**Product**

A short compressed-air cylinder that clamps, lifts and stops pallets on small assembly machines.

**Who needs it**

- Machine builders with little depth behind the tooling.
- We are an automation supplier. We have it made under contract and sell it under our own label.
- Volume: 20,000 a year.
- Factory cost: at most 20 dollars, complete.

**Performance**

- Stroke 10 mm, +1/0.
- At 0.5 MPa, after friction: at least 1,300 N extending and 1,200 N retracting.
- Payload 80 kg on its own guide, at up to 135 mm/s.
- Light tooling at up to 500 mm/s, 6 kg moving in all.
- Stray side load 50 N at the rod tip, rod out.

**Air and surroundings**

- Filtered, unlubricated air, 0.05 to 1.0 MPa. It must move unloaded at the lowest pressure.
- Proof pressure of the cylinder 1.5 MPa.
- Indoors, −10 to 60 °C, two shifts a day.

**Size and mass**

- At most 60 mm from rear face to rod tip, rod in.
- At most 85 mm wide, and 105 mm high with air connections.
- At most 700 g complete.

**Must fit**

- Four M8 cap screws (ISO 4762) on a 60 mm square, inserted from either end.
- G1/4 air ports (ISO 228), so that users can connect larger lines.
- Supplied ready for 3 × 0.5 mm polyurethane tube.
- Tooling bracket 8 mm thick, held by an M10 screw in the rod end. Supply the screw. The rod tip stands 8 mm ahead of the front face when in.
- A later version will carry 4 mm round position switches on any side and should share the same main body. This version needs no sensing.

**Service and marking**

- Seals replaceable from one end with hand tools.
- Our name and the pressure limit readable from the front quarter once installed.

# The design

**Force, and the blow at the end**

Force sets the bore. A 50 mm bore gives π/4 × 50² × 0.5 = 982 N, too little. The next standard size, 63 mm, gives 1,559 N. An 80 mm bore would run into the mounting screws: their 9 mm holes come within 37.9 mm of the axis. So the bore is 63. With a 20 mm rod the pull is 1,402 N. I allow 70 N for the seals, which leaves 1,489 and 1,332 N. A spring return is out, because any spring that pulls 1,200 N takes the same from the push.

The harder load is the stop. 80 kg at 135 mm/s carries 0.73 J, and 6 kg at 500 mm/s carries 0.75 J. I design for 0.77 J. With rod, piston and stop at an estimated 140 kN/mm in series, the peak is √(2 × 0.77 × 140) = 14.7 kN. The push at 1.0 MPa adds 3.1 kN, so each stop must take 17.8 kN. Rubber buffers would soften this, but two of 3 mm would need the length that the lip and rear wall take. The stops are metal on metal.

**Spending 60 mm of length**

The body is 51.5 mm long: 7 for the lip ahead of the retaining ring, 2.5 for the ring, 11.4 for the front collar, 12.4 for the piston, 10.2 of travel and 8 for the rear wall. The extra 0.2 mm of travel keeps tolerances from shortening the stroke. With the tip 8 mm out, the total is 59.5 mm.

The rear end is the main choice. A second cover held by a ring needs 7 + 2.5 + 8 = 17.5 mm where a solid wall needs 8, and brings the total to 69 mm. A plate swaged into a hollow profile fits and saves, by my estimate, about 2.70 dollars. But every return stroke hammers that joint outward, and it is one more place to leak. I bore the cylinder blind from a solid profile. At proof pressure the 8 mm wall sees about 0.75 × 1.5 × (31.5/8)² = 17 MPa at its edge.

The front collar has no room for screws of its own. The corners are full of M8 counterbores, and beside the collar's seat the wall is only about 2.8 mm. A DIN 472 ring, 65 × 2.5, holds the collar and comes out with pliers.

**A profile wrapped round bolts, ring and air**

Bolt pitch plus two 8.5 mm lobes makes 77 mm of width. Between the lobes the flats are 69 mm apart. The ring groove is 68 mm across, so a plain flat would leave 0.5 mm behind it. A raised pad in the middle of each flat brings that to 2 mm, and the thinnest place behind the ring, beside a switch groove, is about 1.3 mm. Eight grooves for 4 mm switches come free with the extrusion.

6063-T6 extrudes this outline well. The body weighs about 285 g; in steel it would be near 830 g, more than the whole mass limit. Hard anodising gives the seal and piston a hard bore to run in.

The ports sit on a rib 7 mm above the square, 20.5 mm apart, so that two 17 mm hexagons clear each other. The collar's seat lies 13 mm below the rib, so 12 mm of thread plus tap lead would break through. I use 8 mm of full thread and fittings that seal on the rib's flat with an O-ring. A 4 mm drilling leads from each port's floor into its chamber. The front one opens in a 64.2 mm relief, which the 63.8 mm free seal passes untouched at assembly. The rear one lies behind the seal's travel.

**Stops close to the barrel**

If the piston struck the middle of either end, the blow would bend it. So the piston lands on the rear wall with a ring of 52 to 57 mm, and in front on a collar ring of 60.5 mm outside diameter, nearly in line with the retaining ring. Six notches in the collar's ring and two slots in the piston's let air reach the whole piston face.

The blow bears on about 290 mm² of groove flank: 17,800/290 = 61 MPa. In shear the lip sees 17,800/(π × 68 × 7) = 12 MPa. Bending adds more. I estimate that a lip of 4.5 mm would see 140 MPa and a rear wall of 5 mm up to 150, against a yield of 170. That would do for one blow, but over millions the fatigue strength of 6063-T6 is only about 70 MPa, and a cracked lip lets the air throw out collar and rod. Bending stress falls with the square of the thickness, so the lip is 7 mm and the wall 8. They see 140 × (4.5/7)² = 58 MPa and 150 × (5/8)² = 59 MPa, for 5.5 mm more length and about 60 g. Neither sum counts the groove's sharp root or the hard anodising, which can halve fatigue strength. Thicker metal also makes the stops stiffer, but the 140 kN/mm could rise by half before the wall reaches 70 MPa. The collar sees about 90 MPa against a fatigue strength of about 140 in sound metal, less with casting pores.

The cost aim decides the collar. Turned from bar, about two thirds of it would become chips. At 20,000 a year a die pays, so it is cast in A380 with 3° of draft, then turned at its rim, stop, bush seat and seal grooves.

**Rod, piston and side load**

The rod is C45, ground and hard chromed. The piston is turned from 6061-T6, centred on a 12.2 mm pilot and screwed on with M12 × 1, with 8.5 mm engaged. Tightening to 30 N·m clamps it with about 30/(0.2 × 0.012) = 12.5 kN, and anaerobic adhesive locks and seals the thread. At the front stop the load pulls on this stud with up to 14.7 kN, more than the clamp. The shoulder may lift for an instant, with 14,700/96 = 153 MPa in the stud, half the yield of C45. Over 0.2 × 0.012 × 14,700 = 35 N·m would keep it shut; whether the piston's thread bears that has to be worked out.

A bought PTFE-lined bush, 20 × 23 × 10, guides the rod without lubricated air; the piston's rim is the second support, 11 mm behind it. With 50 N at the tip, 33.5 mm ahead of the bush's middle, the bush carries 50 × 44.5/11 = 202 N, or about 1 MPa.

The seals are nitrile, which suits the air and temperature range: a U-shaped one on the rod and a narrow one on the piston that works both ways. The collar's rim carries a 62 × 1.5 O-ring.

**Bought ends, and how fast air gets through**

The barb fittings, O-rings, ring, bush and M10 × 20 screw are all bought. The screw stands 8 mm out for the bracket, with 12 mm in the rod, held by a locking patch.

Counted at the pressure ahead of the hole, air passes a choked hole at about 199 m/s, and I take 0.8 for the contraction. The 4 mm drillings then allow 12.6 × 0.8 × 199/3,117 = 0.64 m/s. The 1.2 mm nipples for 3 mm tube allow only about 0.057 m/s.

**Putting it together**

Piston on rod, then its seal; both go into the bore from the front. The collar follows with bush, rod seal and O-ring fitted. Then come the retaining ring, label, fittings and screw. For service the ring comes out, and rod, piston and collar draw forward with their three seals.

**Check against the brief**

- Stroke: met as drawn, 10.2 mm against 10 to 11, with the collar pressed forward against its ring, as air and piston press it. Tolerances on the five lengths behind it may take 0.2 mm at most.
- Force: met by calculation, 1,489 N out against 1,300 and 1,332 N in against 1,200.
- Payload 80 kg: 785 N, within the force. The 0.73 J blow at 135 mm/s is to be tested over millions of strokes. Lip and rear wall see an estimated 59 MPa, but notches and anodising leave no proven margin to the fatigue strength of 70; I trust the collar least. All three need a fatigue calculation before release; if the body fails it, a rounded groove root or a stronger alloy.
- Speeds: missed as supplied, about 57 mm/s through the 3 mm tube fittings. With larger fittings the drillings should allow 500 mm/s; to be tested. The brief leaves larger lines to the user, so the instructions in the box say that more speed needs them, and that the machine's exhaust throttles then have to hold 80 kg to 135 mm/s. The miss stays open until the buyer agrees to this.
- Side load 50 N, and wear over two shifts: to be tested.
- Moving at 0.05 MPa: 156 N out and 140 N in, against about 70 N of friction; to be tested.
- Proof 1.5 MPa: to be tested. Hoop stress beside the seat is about 1.5 × 32.5/2.8 = 17 MPa, but only 1.0 mm of metal remains under the front port. The 3 mm tube is rated for 1.0 MPa, so this test needs a stronger line.
- Temperature: to be tested, the tube at 60 °C above all.
- Size: met, 77.1 of 85 mm wide with the label, 92.9 of 105 mm high and 59.5 of 60 mm long to the rod tip.
- Mass: about 610 g complete, 90 g under the limit; to be weighed.
- Mounting, M10 and bracket: met, with 9 mm holes on 60 mm, counterbored at both ends, and 8 mm of free shank.
- Ports: met for G1/4 air fittings with studs up to 8 mm long; longer ones may jam in the thread's run-out.
- Tube: met, 2.6 mm barbs in a 2 mm bore. The barbs for 3 × 0.5 mm tube are supplied bare, as tube ends on them would first have to be pulled off.
- Switches: the grooves are there, but this piston has no magnet. The later version needs another piston; whether one with a magnet fits this body has to be worked out.
- Service: met, the cylinder's three seals come out from the front with circlip pliers. The O-rings under the fittings need a 17 mm spanner.
- Marking: to be tested. The label wraps an upper lobe, in view from the front quarter. It is printed with the supplier's name over "max. 1.0 MPa", in letters 2.5 mm high; the model shows it blank.
- Volume and cost: not costed. The cast collar, extruded profile and standard bought parts serve the aim; the blind bore works against it. Quotes have to show the 20 dollars before release.

Without air, only seal friction holds the rod. Its 70 N can't hold up 80 kg, which would come down on a hand beneath. For lifting and clamping, the instructions in the box demand a pilot-operated check valve at the loaded port, with a vent. The machine builder fits it and has to keep room for it above the rib. The height limit leaves 105 − 84 = 21 mm there: a valve that fits has to be found, or the buyer asked for more.

design.py (build123d, millimetres) builds the pieces and their assembly, and ends with product, the parts list, where each made piece names the folder of its shop programs. Its other words: bodies: what moves as one, the first standing still; joins: how the copies of a body hold; joints: a tree, each at 0 in the pose drawn; stops: copies that meet at the end of a range; order: each copy with the way it comes from, and how far; show: about six seconds of the product at work; yearly: how many are made in a year; spec: the ratings, loads, sizes and flows of such a product; drives: what moves each axis; tools: tool points with their payload.

FILE: design.py
"""Compact double-acting air cylinder: 63 mm bore, 10 mm stroke, G1/4 ports, drawn with the rod out."""

import math

from build123d import *


# Main sizes
BORE = 63  # H9 once it is hard anodised
STROKE, STROKE_OVER = 10, 0.2  # 10 +1/0: the stops lie a little further apart, so that no tolerance shortens it
TRAVEL = STROKE + STROKE_OVER
ROD_D = 20
ROD_IN = 8  # the rod's tip ahead of the front face when retracted
BODY_L = 51.5
WORK_BAR, MAX_BAR, PROOF_BAR = 5, 10, 15
IMPACT_J = 0.77  # the most that a stroke may bring to either stop: this version has no bumpers
STOP_RATE = 140  # kN a mm: rod, piston and stop in series
EDGE = 0.3  # edge break
LEAD = 0.5  # lead-in of a shank
RAMP_ANGLE = 20  # lead-in that a seal passes
DRILL_POINT = 140

# Body: the extruded section
SQUARE = 77  # over the corner lobes
WAIST = 69  # over the flats between the lobes
PAD_SPAN, PAD_W = 72, 14  # raised pad in the middle of each flat
LOBE_FOOT, LOBE_TOE = 22.2, 26.5  # from the centre line: where a lobe's slope starts and ends
RIB_W, RIB_H, RIB_R = 19, 7, 1  # port rib, above the square
SECTION_R = 0.5
SWITCH_D, SWITCH_DEPTH = 4.2, 2.2  # groove for a 4 mm round auto switch and its centre under the flat
SWITCH_MOUTH, SWITCH_AT, SWITCH_LIP_R = 3.1, 18.8, 0.4

# Body: mounting, for four ISO 4762 M8 screws from either end
BOLT_PITCH, BOLT_HOLE = 60, 9
CBORE_D, CBORE_DEPTH = 14, 10.5
LOBE_R = (SQUARE - BOLT_PITCH) / 2
RIB_TOP = SQUARE / 2 + RIB_H

# Body: ports, ISO 228 G1/4 to ISO 16030, for air fittings that seal on the flat of the rib
PORT_D, PORT_PITCH = 13.157, 1.337
PORT_FRONT, PORT_REAR = 17.5, 13.5  # each from its end face
PORT_DRILL, PORT_DEPTH, PORT_MOUTH = 11.8, 12, 13.4
PORT_THREAD, PORT_RUNOUT = 8, 2  # full thread, and below it the lead of a form E bottoming tap
PORT_TAPPED = PORT_THREAD + PORT_RUNOUT
AIR_D, AIR_OFFSETS = 4, (1, 2.5)  # drillings, set back: the front one opens in the relief, the rear one behind the piston seal's travel
PORTS = (PORT_FRONT, BODY_L - PORT_REAR)

# Body: inside. The bore is blind, and each step down to it is a ramp, so that no seal meets an edge
SEAT_D, SEAT_DEPTH, SEAT_MOUTH = 65, 15.2, 66  # for the collar, H8 once it is anodised; its mouth is wider than the gasket
RELIEF_D, RELIEF_DEPTH = 64.2, 20.9  # wider than the piston seal, which passes the front drilling untouched
RING_AT, RING_GROOVE_D, RING_GROOVE_W = 7, 68, 2.65  # lip and groove for DIN 472 65 x 2.5
REAR_WALL, FLOOR_R = 8, 1.2  # one with the barrel; like the lip, thick enough for millions of blows
BORE_DEPTH = BODY_L - REAR_WALL

# Retaining ring DIN 472 65 x 2.5
RING_T, RING_B, RING_LUG, RING_HOLE = 2.5, 5.8, 7.6, 3
RING_GAP = 14  # as seated; pliers close the ring to 64

# Piston
PISTON_D, PISTON_L = 62.8, 12.4
LAND_D, LAND_ID, LAND_H, LAND_RECESS = 57, 52, 1.5, 0.2  # ring that stops on the rear wall, close to the barrel
SLOT_W, SLOT_AT = 6, 25  # two slots let air past the ring and take the key that tightens the piston
PISTON_CHAMFER = 1
PISTON_GROOVE_D, PISTON_GROOVE_W, PISTON_GROOVE_AT = 54, 3.15, 5
PISTON_OUT = BORE_DEPTH - PISTON_L - TRAVEL  # its front face, rod out

# Piston seal, as moulded
PSEAL_H, PSEAL_W, PSEAL_STEM, PSEAL_FOOT = 4.9, 2.9, 1.8, 1.4  # squeezed 0.4, lightly enough to start at 0.5 bar
PSEAL_RIBS, PSEAL_RIB_W, PSEAL_RIB_H = 24, 1.5, 3.7  # ribs between the grease pockets

# Rod
ROD_PLAY = 0.07  # ground size; f7 once it is chromed
ROD_RAMP, ROD_RAMP_ANGLE = 1.8, 30
FLATS, FLATS_L, FLATS_R, FLATS_TURN = 17, 8, 1, 30  # for a 17 mm spanner
ROD_THREAD, ROD_PITCH, ROD_THREAD_L = 10, 1.5, 15  # M10
TAP_LEAD = 2.5  # pitches that a tap goes past the full thread
ROD_TAPPED = ROD_THREAD_L + TAP_LEAD * ROD_PITCH
ROD_DRILL, ROD_DRILL_L, ROD_MOUTH = 8.5, 21.5, 11
PILOT_D, PILOT_L, PILOT_PLAY = 12.2, 1.5, 0.04  # centres the piston
STUD_D, STUD_PITCH, STUD_L, STUD_CHAMFER = 12, 1, PISTON_L - LAND_RECESS, 0.7  # M12 x 1, right through the piston
STUD_RUNOUT = 1.5 * STUD_PITCH  # from the pilot to the full thread
PILOT_BORE_L = PILOT_L + STUD_RUNOUT  # the piston's thread starts behind the run-out, so that it seats on the shoulder
ROD_L = ROD_IN + TRAVEL + PISTON_OUT  # tip to shoulder

# Bush, wrapped, ISO 3547 20 x 23 x 10; sold oversize, it takes its size from the H7 seat
BUSH_D, BUSH_L, BUSH_JOINT = 23, 10, 0.2
BUSH_SUNK = 0.3  # under the hub's face, so that a bush 0.25 over length stays in its seat

# Rod seal, as moulded
RSEAL_D, RSEAL_L, RSEAL_GROOVE_W = 26, 3.7, 4.15
RSEAL_HEEL, RSEAL_FLARE, RSEAL_LIP, RSEAL_V, RSEAL_V_R = 2.9, 0.3, 0.8, 1.9, 0.3
RSEAL_BEVEL = 0.5  # the sealing edges stand this far behind the lips' ends, where the mould parts

# Tube gasket and fitting seals: O-rings
GASKET_ID, GASKET_CORD = 62, 1.5
GASKET_GROOVE_D, GASKET_GROOVE_W, GASKET_AT = 62.6, 2, 2
PORT_SEAL_ID, PORT_SEAL_CORD = 13, 1

# Collar; its lengths run from the face that bears on the retaining ring
COLLAR_AT = RING_AT + RING_T
COLLAR_PLAY, COLLAR_END_PLAY = 0.06, 0.25  # the end play lets the ring spring home at any tolerance
COLLAR_WEB, COLLAR_RIM_ID = 4, 53
STOP_D = 60.5  # the rim steps down into the bore and stops the piston, in line with the retaining ring
NOTCH_W, NOTCH_DEPTH = 6, 2  # let air past the stop
NOSE_D, NOSE_L, NOSE_LIP = 31, 6.7, 1.35  # houses the rod seal
NOSE_ROOT = 1.5  # stays as cast; the rest of the nose is turned true for chucking
HUB_D, HUB_BORE, HUB_GAP = 30, 20.4, 0.3  # houses the bush, clear of the piston
BUSH_SEAT_L = BUSH_L + BUSH_SUNK
COLLAR_RIBS, COLLAR_RIB_W, COLLAR_RIB_H, RIB_ROOT_R = 6, 2.5, 4, 0.8
DRAFT, CAST_R, CAST_STOCK, STEP_ROOT_R = 3, 1, 0.4, 0.5
SHOULDER_L = (SEAT_D - RELIEF_D) / 2 / math.tan(math.radians(RAMP_ANGLE))  # the ramp behind the seat, on which the rim's cone stops
COLLAR_RIM_L = SEAT_DEPTH + SHOULDER_L - COLLAR_AT - COLLAR_END_PLAY
STOP_L = PISTON_OUT - COLLAR_AT
HUB_L = STOP_L - HUB_GAP

# Port fitting, ISO 16030 G1/4 stud to a barb for 3 mm tube
HEX_AF, HEX_H, HEX_FACE_D, HEX_CHAMFER_ANGLE = 17, 4.5, 16.6, 30
HEX_TURNS = (3, 8)
FITTING_L, FITTING_CHAMFER = 7, 0.8
FITTING_NECK_D, FITTING_NECK_W = 11.4, 1  # thread relief
FITTING_GROOVE_ID, FITTING_GROOVE_D, FITTING_GROOVE_DEPTH = 12.4, 15.1, 0.75  # for the O-ring, under the head
FITTING_BORE, FITTING_BORE_L, NIPPLE_BORE = 6, 8, 1.2
NIPPLE_FOOT_D, NIPPLE_FOOT_H = 3.4, 0.4  # the tube is pushed down to it
NIPPLE_AT = HEX_H + NIPPLE_FOOT_H
NIPPLE_D, NIPPLE_L, NIPPLE_TIP_D = 2.3, 4, 1.9
BARB_D, BARB_PITCH, BARBS = 2.6, 1.4, 2
BARB_BACK = (BARB_D - NIPPLE_D) / 2

# Cap screw ISO 4762 M10 x 20
SCREW_L, SCREW_SOCKET, SCREW_SOCKET_DEPTH = 20, 8, 5.5
SCREW_HEAD_D, SCREW_HEAD_H, SCREW_HEAD_R = 16, 10, 1.2
SCREW_NECK_D, SCREW_NECK_L, SCREW_NECK_R = 9.2, 3, 0.4  # unrolled shank under the head
SCREW_ROOT_D, SCREW_TURNS = 8.2, 3  # the turns of thread that stand out of the rod; the others are plain
SCREW_OUT = 8  # shank that stands out of the rod, room for the load's bracket

# Label, wrapped round the upper near lobe
LABEL_L, LABEL_AT, LABEL_TAIL, LABEL_T = 26, 10.5, 1, 0.1

AXIS_Z = SQUARE / 2
ROD_TIP = -(ROD_IN + TRAVEL)
BASE = (Align.CENTER, Align.CENTER, Align.MIN)
HANGING = (Align.CENTER, Align.CENTER, Align.MAX)


def tan(degrees):
    return math.tan(math.radians(degrees))


def ramp(wide, narrow):
    """Length of a lead-in from one diameter to another."""
    return (wide - narrow) / 2 / tan(RAMP_ANGLE)


def point_length(d):
    """Height of the cone that a drill of diameter d leaves."""
    return d / 2 / tan(DRILL_POINT / 2)


def corners_at(sketch, *places):
    """The corners of a sketch at these places, and at their images about both axes and the diagonal."""
    return [v for v in sketch.vertices() if any(math.dist(sorted((abs(v.X), abs(v.Y))), sorted(p)) < 0.01 for p in places)]


def body_section():
    """Outline of the extrusion, port rib toward +Y."""
    flat, lobe = WAIST / 2, SQUARE / 2
    with BuildSketch() as section:
        Rectangle(WAIST, WAIST)
        Rectangle(PAD_SPAN, PAD_W)
        Rectangle(PAD_W, PAD_SPAN)
        Rectangle(RIB_W, RIB_TOP, align=(Align.CENTER, Align.MIN))
        with PolarLocations(0, 4):
            Polygon((flat, LOBE_FOOT), (lobe, LOBE_TOE), (lobe, lobe), (LOBE_TOE, lobe), (LOBE_FOOT, flat), align=None)
        for at in (-SWITCH_AT, SWITCH_AT):
            with PolarLocations(0, 4):
                with Locations((flat - SWITCH_DEPTH, at)):
                    Circle(SWITCH_D / 2, mode=Mode.SUBTRACT)
                    Rectangle(SWITCH_D, SWITCH_MOUTH, align=(Align.MIN, Align.CENTER), mode=Mode.SUBTRACT)
        throat = flat - SWITCH_DEPTH + math.sqrt(SWITCH_D**2 - SWITCH_MOUTH**2) / 2
        lips = [(x, SWITCH_AT + side * SWITCH_MOUTH / 2) for x in (flat, throat) for side in (-1, 1)]
        fillet(corners_at(section, (lobe, lobe)), LOBE_R)
        fillet(corners_at(section, (RIB_W / 2, RIB_TOP), (RIB_W / 2, flat), (flat, LOBE_FOOT)), RIB_R)
        fillet(corners_at(section, (lobe, LOBE_TOE), (flat, PAD_W / 2), (PAD_SPAN / 2, PAD_W / 2)), SECTION_R)
        fillet(corners_at(section, *lips), SWITCH_LIP_R)
    return section.sketch


def make_body():
    """Front face on z = 0, bore along +Z."""
    mouth, seat, relief, bore = SEAT_MOUTH / 2, SEAT_D / 2, RELIEF_D / 2, BORE / 2
    with BuildPart() as body:
        extrude(body_section(), amount=BODY_L)
        with BuildSketch(Plane.XZ) as half:  # collar seat, relief and bore, each with its lead-in
            Polygon((0, 0), (mouth, 0), (seat, ramp(SEAT_MOUTH, SEAT_D)), (seat, SEAT_DEPTH), (relief, SEAT_DEPTH + SHOULDER_L),
                    (relief, RELIEF_DEPTH), (bore, RELIEF_DEPTH + ramp(RELIEF_D, BORE)), (bore, BORE_DEPTH), (0, BORE_DEPTH), align=None)
            fillet(half.vertices().group_by(Axis.Y)[-1].sort_by(Axis.X)[-1], FLOOR_R)
        revolve(axis=Axis.Z, mode=Mode.SUBTRACT)
        with Locations((0, 0, RING_AT)):
            Cylinder(RING_GROOVE_D / 2, RING_GROOVE_W, align=BASE, mode=Mode.SUBTRACT)
        with Locations((0, 0, RING_AT + RING_GROOVE_W)):  # leads the gasket out of the groove
            Cone(mouth, seat, ramp(SEAT_MOUTH, SEAT_D), align=BASE, mode=Mode.SUBTRACT)
        for end in (Plane.XY.offset(BODY_L), -Plane.XY):  # mounting holes, counterbored from both ends
            with Locations(end), GridLocations(BOLT_PITCH, BOLT_PITCH, 2, 2):
                CounterBoreHole(BOLT_HOLE / 2, CBORE_D / 2, CBORE_DEPTH, BODY_L)
                Cone(CBORE_D / 2, CBORE_D / 2 + EDGE, EDGE, align=HANGING, mode=Mode.SUBTRACT)
        for at, offset in zip(PORTS, AIR_OFFSETS):
            with Locations(Plane((0, RIB_TOP, at), x_dir=(0, 0, 1), z_dir=(0, 1, 0))):
                CounterBoreHole(PORT_DRILL / 2, PORT_D / 2, PORT_TAPPED, PORT_DEPTH)
                Cone(PORT_DRILL / 2, PORT_MOUTH / 2, (PORT_MOUTH - PORT_DRILL) / 2, align=HANGING, mode=Mode.SUBTRACT)
                with Locations((offset, 0)):
                    Cylinder(AIR_D / 2, RIB_TOP, align=HANGING, mode=Mode.SUBTRACT)
    return body.part


def collar_casting(stock):
    """The collar as it leaves the die, with that much stock on the faces that are turned. The die parts at z = 0."""
    lean = tan(DRAFT)
    rim_end, stop_end, hub_end = COLLAR_RIM_L + stock, STOP_L + stock, HUB_L + stock
    rim, stop, bore, seat = SEAT_D / 2 + stock, STOP_D / 2 + stock, HUB_BORE / 2 - stock, BUSH_D / 2 - stock
    nose, floor = (NOSE_D + stock) / 2, HUB_L - BUSH_SEAT_L + stock
    with BuildPart() as casting:
        with BuildSketch(Plane.XZ) as half:
            Polygon((bore, -NOSE_L), (nose, -NOSE_L), (nose + NOSE_L * lean, 0),
                    (rim + rim_end * lean / 2, 0), (rim, rim_end), (stop + (stop_end - rim_end) * lean, rim_end), (stop, stop_end),
                    (COLLAR_RIM_ID / 2 + (stop_end - COLLAR_WEB) * lean, stop_end), (COLLAR_RIM_ID / 2, COLLAR_WEB),
                    (HUB_D / 2, COLLAR_WEB), (HUB_D / 2 - (hub_end - COLLAR_WEB) * lean, hub_end),
                    (seat, hub_end), (seat - (hub_end - floor) * lean, floor),
                    (bore, floor), (bore - NOSE_L * lean, 0), align=None)
            fillet([v for v in half.vertices() if HUB_D / 2 <= v.X + 0.01 < rim and v.Y < COLLAR_WEB + 0.01], CAST_R)
            fillet([v for v in half.vertices() if v.X < rim - 0.01 and abs(v.Y - rim_end) < 0.01], STEP_ROOT_R)
        revolve(axis=Axis.Z)
        with BuildSketch(Plane.XY.offset(COLLAR_WEB)):  # ribs from hub to rim
            with PolarLocations((HUB_D + COLLAR_RIM_ID) / 4, COLLAR_RIBS):
                Rectangle((COLLAR_RIM_ID - HUB_D) / 2 + 2 * CAST_R, COLLAR_RIB_W)
        extrude(amount=COLLAR_RIB_H, taper=DRAFT)
        roots = [e for e in casting.edges() if e.geom_type == GeomType.LINE and all(abs(v.Z - COLLAR_WEB) < 0.01 for v in e.vertices()) and abs(e.center().Y) > 0.01]
        fillet(roots, RIB_ROOT_R)
        floor_z, flare = STOP_L - NOTCH_DEPTH, 2 * NOTCH_DEPTH * tan(RAMP_ANGLE)
        for k in range(COLLAR_RIBS):  # notches in the stop, between the ribs
            with BuildSketch(Plane.YZ.rotated((0, 0, (k + 0.5) * 360 / COLLAR_RIBS)).offset(SEAT_D / 2)) as notch:
                Polygon((-NOTCH_W / 2, floor_z), (NOTCH_W / 2, floor_z), (NOTCH_W / 2 + flare, STOP_L + NOTCH_DEPTH),
                        (-NOTCH_W / 2 - flare, STOP_L + NOTCH_DEPTH), align=None)
                fillet(notch.vertices().group_by(Axis.Y)[0], CAST_R)
            extrude(amount=(COLLAR_RIM_ID - SEAT_D) / 2 - CAST_R, mode=Mode.SUBTRACT)
    return casting.part


def make_collar():
    """The face on the retaining ring lies on z = 0, the nose below it, the hub toward the piston."""
    rim, nose, bore, seat = (SEAT_D - COLLAR_PLAY) / 2, NOSE_D / 2, HUB_BORE / 2, BUSH_D / 2
    stop, inner, floor = STOP_D / 2, (COLLAR_RIM_ID + HUB_D) / 4, HUB_L - BUSH_SEAT_L
    casting = collar_casting(CAST_STOCK)
    with BuildPart() as collar:
        add(casting)
        with BuildSketch(Plane.XZ):  # all that is turned
            Polygon((bore + EDGE, -NOSE_L), (nose, -NOSE_L), (nose, -NOSE_ROOT), (nose + NOSE_ROOT - EDGE, -EDGE),
                    (rim - 2 * EDGE, -EDGE), (rim, EDGE), (rim, COLLAR_RIM_L - ramp(2 * rim, RELIEF_D)), (RELIEF_D / 2, COLLAR_RIM_L),
                    (stop, COLLAR_RIM_L), (stop, STOP_L - EDGE),
                    (stop - EDGE, STOP_L), (inner, STOP_L), (inner, HUB_L),
                    (seat + EDGE, HUB_L), (seat, HUB_L - EDGE / tan(RAMP_ANGLE)), (seat, floor), (bore, floor),
                    (bore, EDGE - NOSE_L), align=None)
            with Locations((GASKET_GROOVE_D / 2, GASKET_AT)):
                Rectangle(GASKET_CORD, GASKET_GROOVE_W, align=Align.MIN, mode=Mode.SUBTRACT)
            with Locations((0, NOSE_LIP - NOSE_L)):
                Rectangle(RSEAL_D / 2, RSEAL_GROOVE_W, align=Align.MIN, mode=Mode.SUBTRACT)
        revolve(axis=Axis.Z, mode=Mode.INTERSECT)
    return collar.part


def make_piston():
    """Front face on z = 0."""
    r, land, recess, pilot, thread = PISTON_D / 2, LAND_D / 2, LAND_ID / 2, PILOT_D / 2, STUD_D / 2
    rim_end, back = PISTON_L - LAND_H, PISTON_L - LAND_RECESS
    with BuildPart() as piston:
        with BuildSketch(Plane.XZ) as half:
            Polygon((pilot + EDGE, 0), (r, 0), (r, rim_end), (land + LAND_H, rim_end), (land, PISTON_L), (recess, PISTON_L),
                    (recess - LAND_RECESS, back), (thread + EDGE, back), (thread, back - EDGE), (thread, PILOT_BORE_L),
                    (pilot, PILOT_BORE_L), (pilot, EDGE), align=None)
            chamfer(half.vertices().group_by(Axis.X)[-1], PISTON_CHAMFER)
            with Locations((PISTON_GROOVE_D / 2, PISTON_GROOVE_AT)):
                Rectangle(PSEAL_H, PISTON_GROOVE_W, align=(Align.MIN, Align.CENTER), mode=Mode.SUBTRACT)
        revolve(axis=Axis.Z)
        with BuildSketch(Plane.XY.offset(rim_end)):
            with PolarLocations(SLOT_AT + SLOT_W, 2):
                SlotCenterToCenter(2 * SLOT_W, SLOT_W)
        extrude(amount=LAND_H, mode=Mode.SUBTRACT)
    return piston.part


def make_rod():
    """Tip on z = 0, stud for the piston toward +Z."""
    r, pilot, stud = (ROD_D - ROD_PLAY) / 2, (PILOT_D - PILOT_PLAY) / 2, STUD_D / 2
    end = ROD_L + STUD_L
    with BuildPart() as rod:
        with BuildSketch(Plane.XZ):
            Polygon((0, 0), (r - ROD_RAMP * tan(ROD_RAMP_ANGLE), 0), (r, ROD_RAMP), (r, ROD_L - EDGE), (r - EDGE, ROD_L),
                    (pilot, ROD_L), (pilot, ROD_L + PILOT_L), (stud, ROD_L + PILOT_BORE_L),
                    (stud, end - STUD_CHAMFER), (stud - STUD_CHAMFER, end), (0, end), align=None)
        revolve(axis=Axis.Z)
        with BuildSketch(Plane.XZ):  # tapped hole
            Polygon((0, 0), (ROD_MOUTH / 2, 0), (ROD_THREAD / 2, (ROD_MOUTH - ROD_THREAD) / 2), (ROD_THREAD / 2, ROD_TAPPED),
                    (ROD_DRILL / 2, ROD_TAPPED), (ROD_DRILL / 2, ROD_DRILL_L), (0, ROD_DRILL_L + point_length(ROD_DRILL)), align=None)
        revolve(axis=Axis.Z, mode=Mode.SUBTRACT)
        with BuildSketch(Plane.XZ):  # spanner flats, with a round run-out
            with GridLocations(FLATS + ROD_D, 0, 2, 1):
                RectangleRounded(ROD_D, 2 * FLATS_L, FLATS_R)
        extrude(amount=ROD_D, both=True, mode=Mode.SUBTRACT)
    return rod.part


def make_rod_seal():
    """U section: heel on z = 0, both lips flare toward the pressure and are bevelled beyond their sealing edges."""
    middle, heel = (ROD_D + RSEAL_D) / 4, RSEAL_HEEL / 2
    lip = (RSEAL_D - ROD_D) / 4 + RSEAL_FLARE
    flank = [(heel, 0), (heel, RSEAL_L / 2), (lip, RSEAL_L - RSEAL_BEVEL), (lip - RSEAL_FLARE, RSEAL_L), (lip - RSEAL_LIP, RSEAL_L)]
    with BuildPart() as seal:
        with BuildSketch(Plane.XZ) as half:
            with Locations((middle, 0)):
                Polygon(*flank, (0, RSEAL_L - RSEAL_V), *[(-r, z) for r, z in reversed(flank)], align=None)
            fillet([v for v in half.vertices() if v.Y < 0.01 or abs(v.X - middle) < 0.01], RSEAL_V_R)
        revolve(axis=Axis.Z)
    return seal.part


def make_piston_seal():
    """Round crown on a narrow stem and a wide foot; ribs on both flanks leave pockets for grease. Middle on z = 0."""
    root = PISTON_GROOVE_D / 2
    with BuildPart() as seal:
        with BuildSketch(Plane.XZ):
            with Locations((root, 0)):
                Rectangle(PSEAL_FOOT, PSEAL_W, align=(Align.MIN, Align.CENTER))
            with Locations((root + PSEAL_H / 2, 0)):
                SlotOverall(PSEAL_H, PSEAL_STEM)
        revolve(axis=Axis.Z)
        with PolarLocations(root + PSEAL_FOOT / 2, PSEAL_RIBS):
            Box(PSEAL_RIB_H - PSEAL_FOOT / 2, PSEAL_RIB_W, PSEAL_W, align=(Align.MIN, Align.CENTER, Align.CENTER))
    return seal.part


def nipple_outline():
    """(radius, z) of the barbed nipple, from the hexagon's top to the tip."""
    tip = NIPPLE_AT + NIPPLE_L
    outline = [(NIPPLE_FOOT_D / 2, HEX_H), (NIPPLE_FOOT_D / 2, NIPPLE_AT), (NIPPLE_D / 2, NIPPLE_AT)]
    for k in range(BARBS, 0, -1):
        back = tip - k * BARB_PITCH
        outline += [(NIPPLE_D / 2, back), (BARB_D / 2, back + BARB_BACK)]
    return outline + [(NIPPLE_TIP_D / 2, tip)]


def make_port_fitting():
    """Seat on z = 0, ISO 228 G1/4 thread below it, barbed nipple on top."""
    face, thread, neck = HEX_FACE_D / 2, PORT_D / 2, FITTING_NECK_D / 2
    corner = HEX_AF / math.sqrt(3)
    bevel = (corner - face) * tan(HEX_CHAMFER_ANGLE)
    with BuildPart() as fitting:
        with BuildSketch(Plane.XZ):
            Polygon((0, -FITTING_L), (thread - FITTING_CHAMFER, -FITTING_L), (thread, FITTING_CHAMFER - FITTING_L),
                    (thread, -FITTING_NECK_W), (neck, -FITTING_NECK_W), (neck, 0), (face, 0),
                    (corner, bevel), (corner, HEX_H - bevel), (face, HEX_H),
                    *nipple_outline(), (0, NIPPLE_AT + NIPPLE_L), align=None)
            with Locations((FITTING_GROOVE_ID / 2, 0)):
                Rectangle((FITTING_GROOVE_D - FITTING_GROOVE_ID) / 2, FITTING_GROOVE_DEPTH, align=Align.MIN, mode=Mode.SUBTRACT)
        revolve(axis=Axis.Z)
        with BuildSketch():
            RegularPolygon(HEX_AF / 2, 6, major_radius=False)
        extrude(amount=NIPPLE_AT + NIPPLE_L, both=True, mode=Mode.INTERSECT)
        with Locations((0, 0, -FITTING_L)):
            Cylinder(FITTING_BORE / 2, FITTING_BORE_L, align=BASE, mode=Mode.SUBTRACT)
        with Locations((0, 0, FITTING_BORE_L - FITTING_L)):
            Cone(FITTING_BORE / 2, 0, point_length(FITTING_BORE), align=BASE, mode=Mode.SUBTRACT)
        Hole(NIPPLE_BORE / 2)
    return fitting.part


def make_label():
    """A quarter turn round the lobe's centre, with a short straight tail at each end."""
    with BuildPart() as label:
        with BuildSketch():
            Circle(LOBE_R + LABEL_T)
            Circle(LOBE_R, mode=Mode.SUBTRACT)
            Rectangle(2 * LOBE_R, 2 * LOBE_R, align=(Align.MAX, Align.MIN), mode=Mode.INTERSECT)
            with Locations((0, LOBE_R)):
                Rectangle(LABEL_TAIL, LABEL_T, align=Align.MIN)
            with Locations((-LOBE_R, 0)):
                Rectangle(LABEL_T, LABEL_TAIL, align=Align.MAX)
        extrude(amount=LABEL_L)
    return label.part


def make_retaining_ring():
    """As sprung into its groove, gap toward -Y."""
    outer = RING_GROOVE_D / 2
    reach, across = outer - RING_LUG + RING_HOLE, RING_GAP / 2 + RING_HOLE
    turn = math.asin(across / reach)
    with BuildPart() as ring:
        with BuildSketch() as flat:
            Circle(outer + RING_B)
            with Locations((0, -0.2 * RING_B)):  # it thins toward its lugs
                Circle(outer - 0.8 * RING_B, mode=Mode.SUBTRACT)
            with Locations(Rot(0, 0, math.degrees(turn))), Locations((-RING_GAP / 4, -outer)):
                Rectangle(2 * RING_HOLE + RING_GAP / 2, 2 * RING_LUG)
            mirror(about=Plane.YZ)
            Circle(outer, mode=Mode.INTERSECT)
            Rectangle(RING_GAP, 2 * outer, align=(Align.CENTER, Align.MAX), mode=Mode.SUBTRACT)
            fillet(flat.vertices(), 0.2 * RING_B)
            with Locations(*[(side * across, -reach * math.cos(turn)) for side in (-1, 1)]):
                Circle(RING_HOLE / 2, mode=Mode.SUBTRACT)
        extrude(amount=RING_T)
    return ring.part


def make_bush():
    with BuildPart() as bush:
        Cylinder(BUSH_D / 2, BUSH_L, align=BASE)
        Hole(ROD_D / 2)
        chamfer(bush.edges().filter_by(GeomType.CIRCLE), EDGE)
        Box(BUSH_JOINT, BUSH_D, BUSH_L, align=(Align.CENTER, Align.MIN, Align.MIN), mode=Mode.SUBTRACT)
    return bush.part


def make_tube_gasket():
    with BuildPart() as ring:
        Torus((GASKET_ID + GASKET_CORD) / 2, GASKET_CORD / 2)
    return ring.part


def make_fitting_seal():
    with BuildPart() as ring:
        Torus((PORT_SEAL_ID + PORT_SEAL_CORD) / 2, PORT_SEAL_CORD / 2)
    return ring.part


def thread_groove():
    """One turn of the cap screw's groove, rising from z = 0."""
    root, depth, flat = SCREW_ROOT_D / 2, (ROD_THREAD - SCREW_ROOT_D) / 2 + 0.1, ROD_PITCH / 12
    with BuildPart() as groove:
        with BuildLine() as path:
            Helix(ROD_PITCH, ROD_PITCH, root)
        with BuildSketch(Plane.XZ):
            Polygon((root, -flat), (root + depth, -flat - depth * tan(30)), (root + depth, flat + depth * tan(30)), (root, flat), align=None)
        sweep(path=path.line, is_frenet=True)
    return groove.part


def make_cap_screw():
    """The head bears on z = 0, the shank points to -Z."""
    head, neck, shank = SCREW_HEAD_D / 2, SCREW_NECK_D / 2, ROD_THREAD / 2
    groove = thread_groove()
    with BuildPart() as screw:
        with BuildSketch(Plane.XZ) as half:
            Polygon((0, -SCREW_L), (shank - LEAD, -SCREW_L), (shank, LEAD - SCREW_L), (shank, -SCREW_NECK_L - LEAD), (neck, -SCREW_NECK_L),
                    (neck, 0), (head - EDGE, 0), (head, EDGE), (head, SCREW_HEAD_H), (0, SCREW_HEAD_H), align=None)
            fillet(half.vertices().sort_by_distance((head, SCREW_HEAD_H))[0], SCREW_HEAD_R)
            fillet(half.vertices().sort_by_distance((neck, 0))[0], SCREW_NECK_R)
        revolve(axis=Axis.Z)
        for k in range(SCREW_TURNS):
            with Locations(Location((0, 0, LEAD - SCREW_OUT + k * ROD_PITCH), (0, 0, 90))):
                add(groove, mode=Mode.SUBTRACT)
        with BuildSketch(Plane.XY.offset(SCREW_HEAD_H)):
            RegularPolygon(SCREW_SOCKET / 2, 6, major_radius=False)
        extrude(amount=-SCREW_SOCKET_DEPTH, mode=Mode.SUBTRACT)
    return screw.part


def on_axis(x):
    """A place on the bore's axis, x behind the front face: the piece's Z runs to the rear, its Y up."""
    return Location(Plane((x, 0, AXIS_Z), x_dir=(0, 1, 0), z_dir=(1, 0, 0)))


def on_port(x, height=0):
    return Location((x, 0, AXIS_Z + RIB_TOP + height))


if __name__ == "__main__":
    fitting, fitting_seal = make_port_fitting(), make_fitting_seal()
    assembly = Compound(children=[
        on_axis(0) * make_body(),  # Body-1
        on_axis(COLLAR_AT) * make_collar(),  # Collar-1
        on_axis(COLLAR_AT + HUB_L - BUSH_SEAT_L) * make_bush(),  # Bush-1
        on_axis(COLLAR_AT - NOSE_L + NOSE_LIP) * make_rod_seal(),  # Rod seal-1
        on_axis(COLLAR_AT + GASKET_AT + GASKET_GROOVE_W / 2) * make_tube_gasket(),  # Tube gasket-1
        on_axis(RING_AT) * make_retaining_ring(),  # Retaining ring-1
        on_axis(ROD_TIP) * Rot(0, 0, FLATS_TURN) * make_rod(),  # Rod-1
        on_axis(PISTON_OUT) * make_piston(),  # Piston-1
        on_axis(PISTON_OUT + PISTON_GROOVE_AT) * make_piston_seal(),  # Piston seal-1
        on_axis(ROD_TIP - SCREW_OUT) * Rot(180, 0, 0) * make_cap_screw(),  # Cap screw-1
        *[on_port(x) * Rot(0, 0, turn) * fitting for x, turn in zip(PORTS, HEX_TURNS)],  # Port fitting
        *[on_port(x, FITTING_GROOVE_DEPTH / 2) * fitting_seal for x in PORTS],  # Fitting seal
        on_axis(LABEL_AT) * Pos(-BOLT_PITCH / 2, BOLT_PITCH / 2) * make_label(),  # Label-1
    ])

PUSH, PEAK_PUSH = (round(math.pi / 4 * BORE**2 * bar / 10) for bar in (WORK_BAR, MAX_BAR))  # newtons
BLOW = round(1000 * math.sqrt(2 * IMPACT_J * STOP_RATE)) + PEAK_PUSH  # newtons on a stop
FRONT, REAR, UP = [-1, 0, 0], [1, 0, 0], [0, 0, 1]
PISTON_MIDDLE = [PISTON_OUT + PISTON_GROOVE_AT, 0, AXIS_Z]
NIPPLE_TOP = AXIS_Z + RIB_TOP + NIPPLE_AT + NIPPLE_L


def thread(male, d, pitch, start, end):
    return {"male": male, "d": d, "pitch": pitch, "from": start, "to": end}


product = {
    "name": "Compact air cylinder 63 x 10",
    "yearly": 20000,
    "pieces": {
        "Body": {"folder": "body", "material": "aluminium 6063-T6", "finish": "anodised aluminium",
                 "threads": [thread(False, PORT_D, PORT_PITCH, [0, RIB_TOP, at], [0, RIB_TOP - PORT_THREAD, at]) for at in PORTS]},
        "Collar": {"folder": "collar", "material": "aluminium A380", "finish": "light grey paint"},
        "Piston": {"folder": "piston", "material": "aluminium 6061-T6", "finish": "aluminium",
                   "threads": [thread(False, STUD_D, STUD_PITCH, [0, 0, PILOT_BORE_L], [0, 0, PISTON_L])]},
        "Rod": {"folder": "rod", "material": "steel C45", "finish": "chrome",
                "threads": [thread(False, ROD_THREAD, ROD_PITCH, [0, 0, 0], [0, 0, ROD_THREAD_L]),
                            thread(True, STUD_D, STUD_PITCH, [0, 0, ROD_L + PILOT_BORE_L], [0, 0, ROD_L + STUD_L])]},
        "Rod seal": {"folder": "rod_seal", "material": "rubber NBR", "finish": "black rubber"},
        "Piston seal": {"folder": "piston_seal", "material": "rubber NBR", "finish": "black rubber"},
        "Label": {"folder": "label", "material": "PET", "finish": "#c9ccd2 plastic"},
        "Bush": {"bought": "wrapped composite bush 20 x 23 x 10", "material": "mild steel strip with sintered bronze and PTFE lining", "finish": "tin-plated steel", "grams": 7.6},
        "Retaining ring": {"bought": "bore circlip DIN 472 65 x 2.5, groove 68 x 2.65", "material": "spring steel", "finish": "blackened spring steel", "grams": 17},
        "Tube gasket": {"bought": "ORING 62x1.5", "material": "rubber NBR"},
        "Port fitting": {"bought": "hose barb fitting G1/4, hose 2 mm, straight, low head, nickel-plated brass", "material": "brass", "finish": "nickel", "grams": 15,
                         "threads": [thread(True, PORT_D, PORT_PITCH, [0, 0, -FITTING_NECK_W], [0, 0, -FITTING_L])]},
        "Fitting seal": {"bought": "ORING 13x1", "material": "rubber NBR"},
        "Cap screw": {"bought": "socket cap screw ISO 4762 M10 x 20 with DIN 267-28 locking patch", "material": "bolt steel 23MnB4", "finish": "zinc steel", "grams": 25,
                      "threads": [thread(True, ROD_THREAD, ROD_PITCH, [0, 0, 0], [0, 0, -SCREW_L])]},  # it stands out unclamped, and the patch keeps it there
    },
    "bodies": {"barrel": ["Body-1"], "piston seal": ["Piston seal-1"], "rod": ["Rod-1", "Piston-1", "Cap screw-1"]},
    "joins": [
        ["Bush-1", "Collar-1", "press"],
        ["Retaining ring-1", "Body-1", "snap"],  # closed with pliers and let go in its groove
        ["Piston-1", "Rod-1", "glue"],  # anaerobic adhesive locks and seals thread and pilot
        ["Label-1", "Body-1", "glue"],  # self-adhesive
    ],
    "joints": [
        {"name": "stroke", "type": "slide", "on": "barrel", "moves": "piston seal", "at": PISTON_MIDDLE, "axis": REAR, "range": [0, TRAVEL]},
        {"name": "spin", "type": "hinge", "on": "piston seal", "moves": "rod", "at": PISTON_MIDDLE, "axis": REAR},
    ],
    "stops": [
        {"joint": "stroke", "at": 0, "between": ["Piston-1", "Collar-1"]},
        {"joint": "stroke", "at": TRAVEL, "between": ["Piston-1", "Body-1"]},
    ],
    # Supply: air from the machine's 5/2 valve; the rear port pushes the rod out, the front port pulls it in. There is no electric part.
    # The moving part of the drive is the piston with its seal
    # Rated and peak are the push at 5 and 10 bar; the pull is a tenth less, and the seals take about 70 N
    # Top speed and payload are separate limits, tied by IMPACT_J: 6 kg may run at 500 mm/s and 80 kg at 135 mm/s, as the machine's exhaust throttles set it
    # The top speed is the cylinder's own, through its 4 mm drillings; the 1.2 mm nipples throttle it to 57 mm/s, or 0.13 J with the full payload
    "drives": [{"joint": "stroke", "by": ["Body-1", "Piston seal-1"], "rated": PUSH, "peak": PEAK_PUSH, "speed": 500, "brake": False}],
    "tools": [{"on": "Rod-1", "at": [ROD_TIP, 0, AXIS_Z], "payload_kg": 80}],  # half the push at 5 bar: it acts along the rod and has a guide of its own
    "order": [
        {"put": ["Body-1"]},
        {"group": "piston and rod", "steps": [
            {"put": ["Rod-1"]},
            {"put": ["Piston-1"], "from": REAR, "travel": 20},  # screwed down on the shoulder with 30 N m, the rod held by its flats
            {"put": ["Piston seal-1"], "from": REAR, "travel": 15},  # stretched over the rim on a cone
        ]},
        {"put": ["@piston and rod"], "from": FRONT, "travel": 40},
        {"group": "collar", "steps": [
            {"put": ["Collar-1"]},
            {"put": ["Bush-1"], "from": REAR, "travel": 15},
            {"put": ["Rod seal-1"], "from": FRONT, "travel": 15},  # folded, and let unfold in its groove
            {"put": ["Tube gasket-1"], "from": REAR, "travel": 15},
        ]},
        {"put": ["@collar"], "from": FRONT, "travel": 45},
        {"put": ["Retaining ring-1"], "from": FRONT, "travel": 30},
        {"put": ["Label-1"], "from": [0, -1, 1], "travel": 15},
        {"group": "front fitting", "steps": [{"put": ["Port fitting-1"]}, {"put": ["Fitting seal-1"], "from": [0, 0, -1], "travel": 12}]},
        {"put": ["@front fitting"], "from": UP, "travel": 20},
        {"group": "rear fitting", "steps": [{"put": ["Port fitting-2"]}, {"put": ["Fitting seal-2"], "from": [0, 0, -1], "travel": 12}]},
        {"put": ["@rear fitting"], "from": UP, "travel": 20},
        {"put": ["Cap screw-1"], "from": FRONT, "travel": 20},
    ],
    "show": [
        {"move": {"stroke": TRAVEL}, "seconds": 0.8},
        {"move": {"stroke": 0}, "seconds": 0.8},
        {"move": {"spin": 180}, "seconds": 1.2},
        {"move": {"stroke": TRAVEL}, "seconds": 0.8},
        {"move": {"stroke": 0}, "seconds": 0.8},
        {"move": {"spin": 0}, "seconds": 1.2},
    ],
    "spec": {
        "grams": 610,  # 555 g for the cylinder, and 55 g for fittings and cap screw
        "size": [BODY_L - ROD_TIP + SCREW_OUT + SCREW_HEAD_H, SQUARE, NIPPLE_TOP],
        "mates": [["Body-1", "G1/4"], ["Body-1", "holes 60"], ["Rod-1", "M10"]],
        "work": [{"drive": "stroke", "by": "fluid", "out": "stroke", "travel": STROKE, "newtons": round(0.7 * PUSH), "rated": PUSH}],
        "loads": [{"in": "Body-1", "bar": PROOF_BAR}, {"on": "Rod-1", "newtons": PEAK_PUSH, "way": FRONT, "at": [ROD_TIP, 0, AXIS_Z]},
                  {"on": "Rod-1", "newtons": BLOW, "way": FRONT, "at": [ROD_TIP, 0, AXIS_Z]}],
        "flows": [  # from each nipple into its own chamber; air leaves the way it came
            {"of": "air", "bar": MAX_BAR, "in": [PORTS[0], 0, NIPPLE_TOP - 1], "out": [PORTS[0], 0, AXIS_Z - BORE / 3], "bore": NIPPLE_BORE},
            {"of": "air", "bar": MAX_BAR, "in": [PORTS[1], 0, NIPPLE_TOP - 1], "out": [PORTS[1], 0, AXIS_Z - BORE / 3], "bore": NIPPLE_BORE},
        ],
    },
}
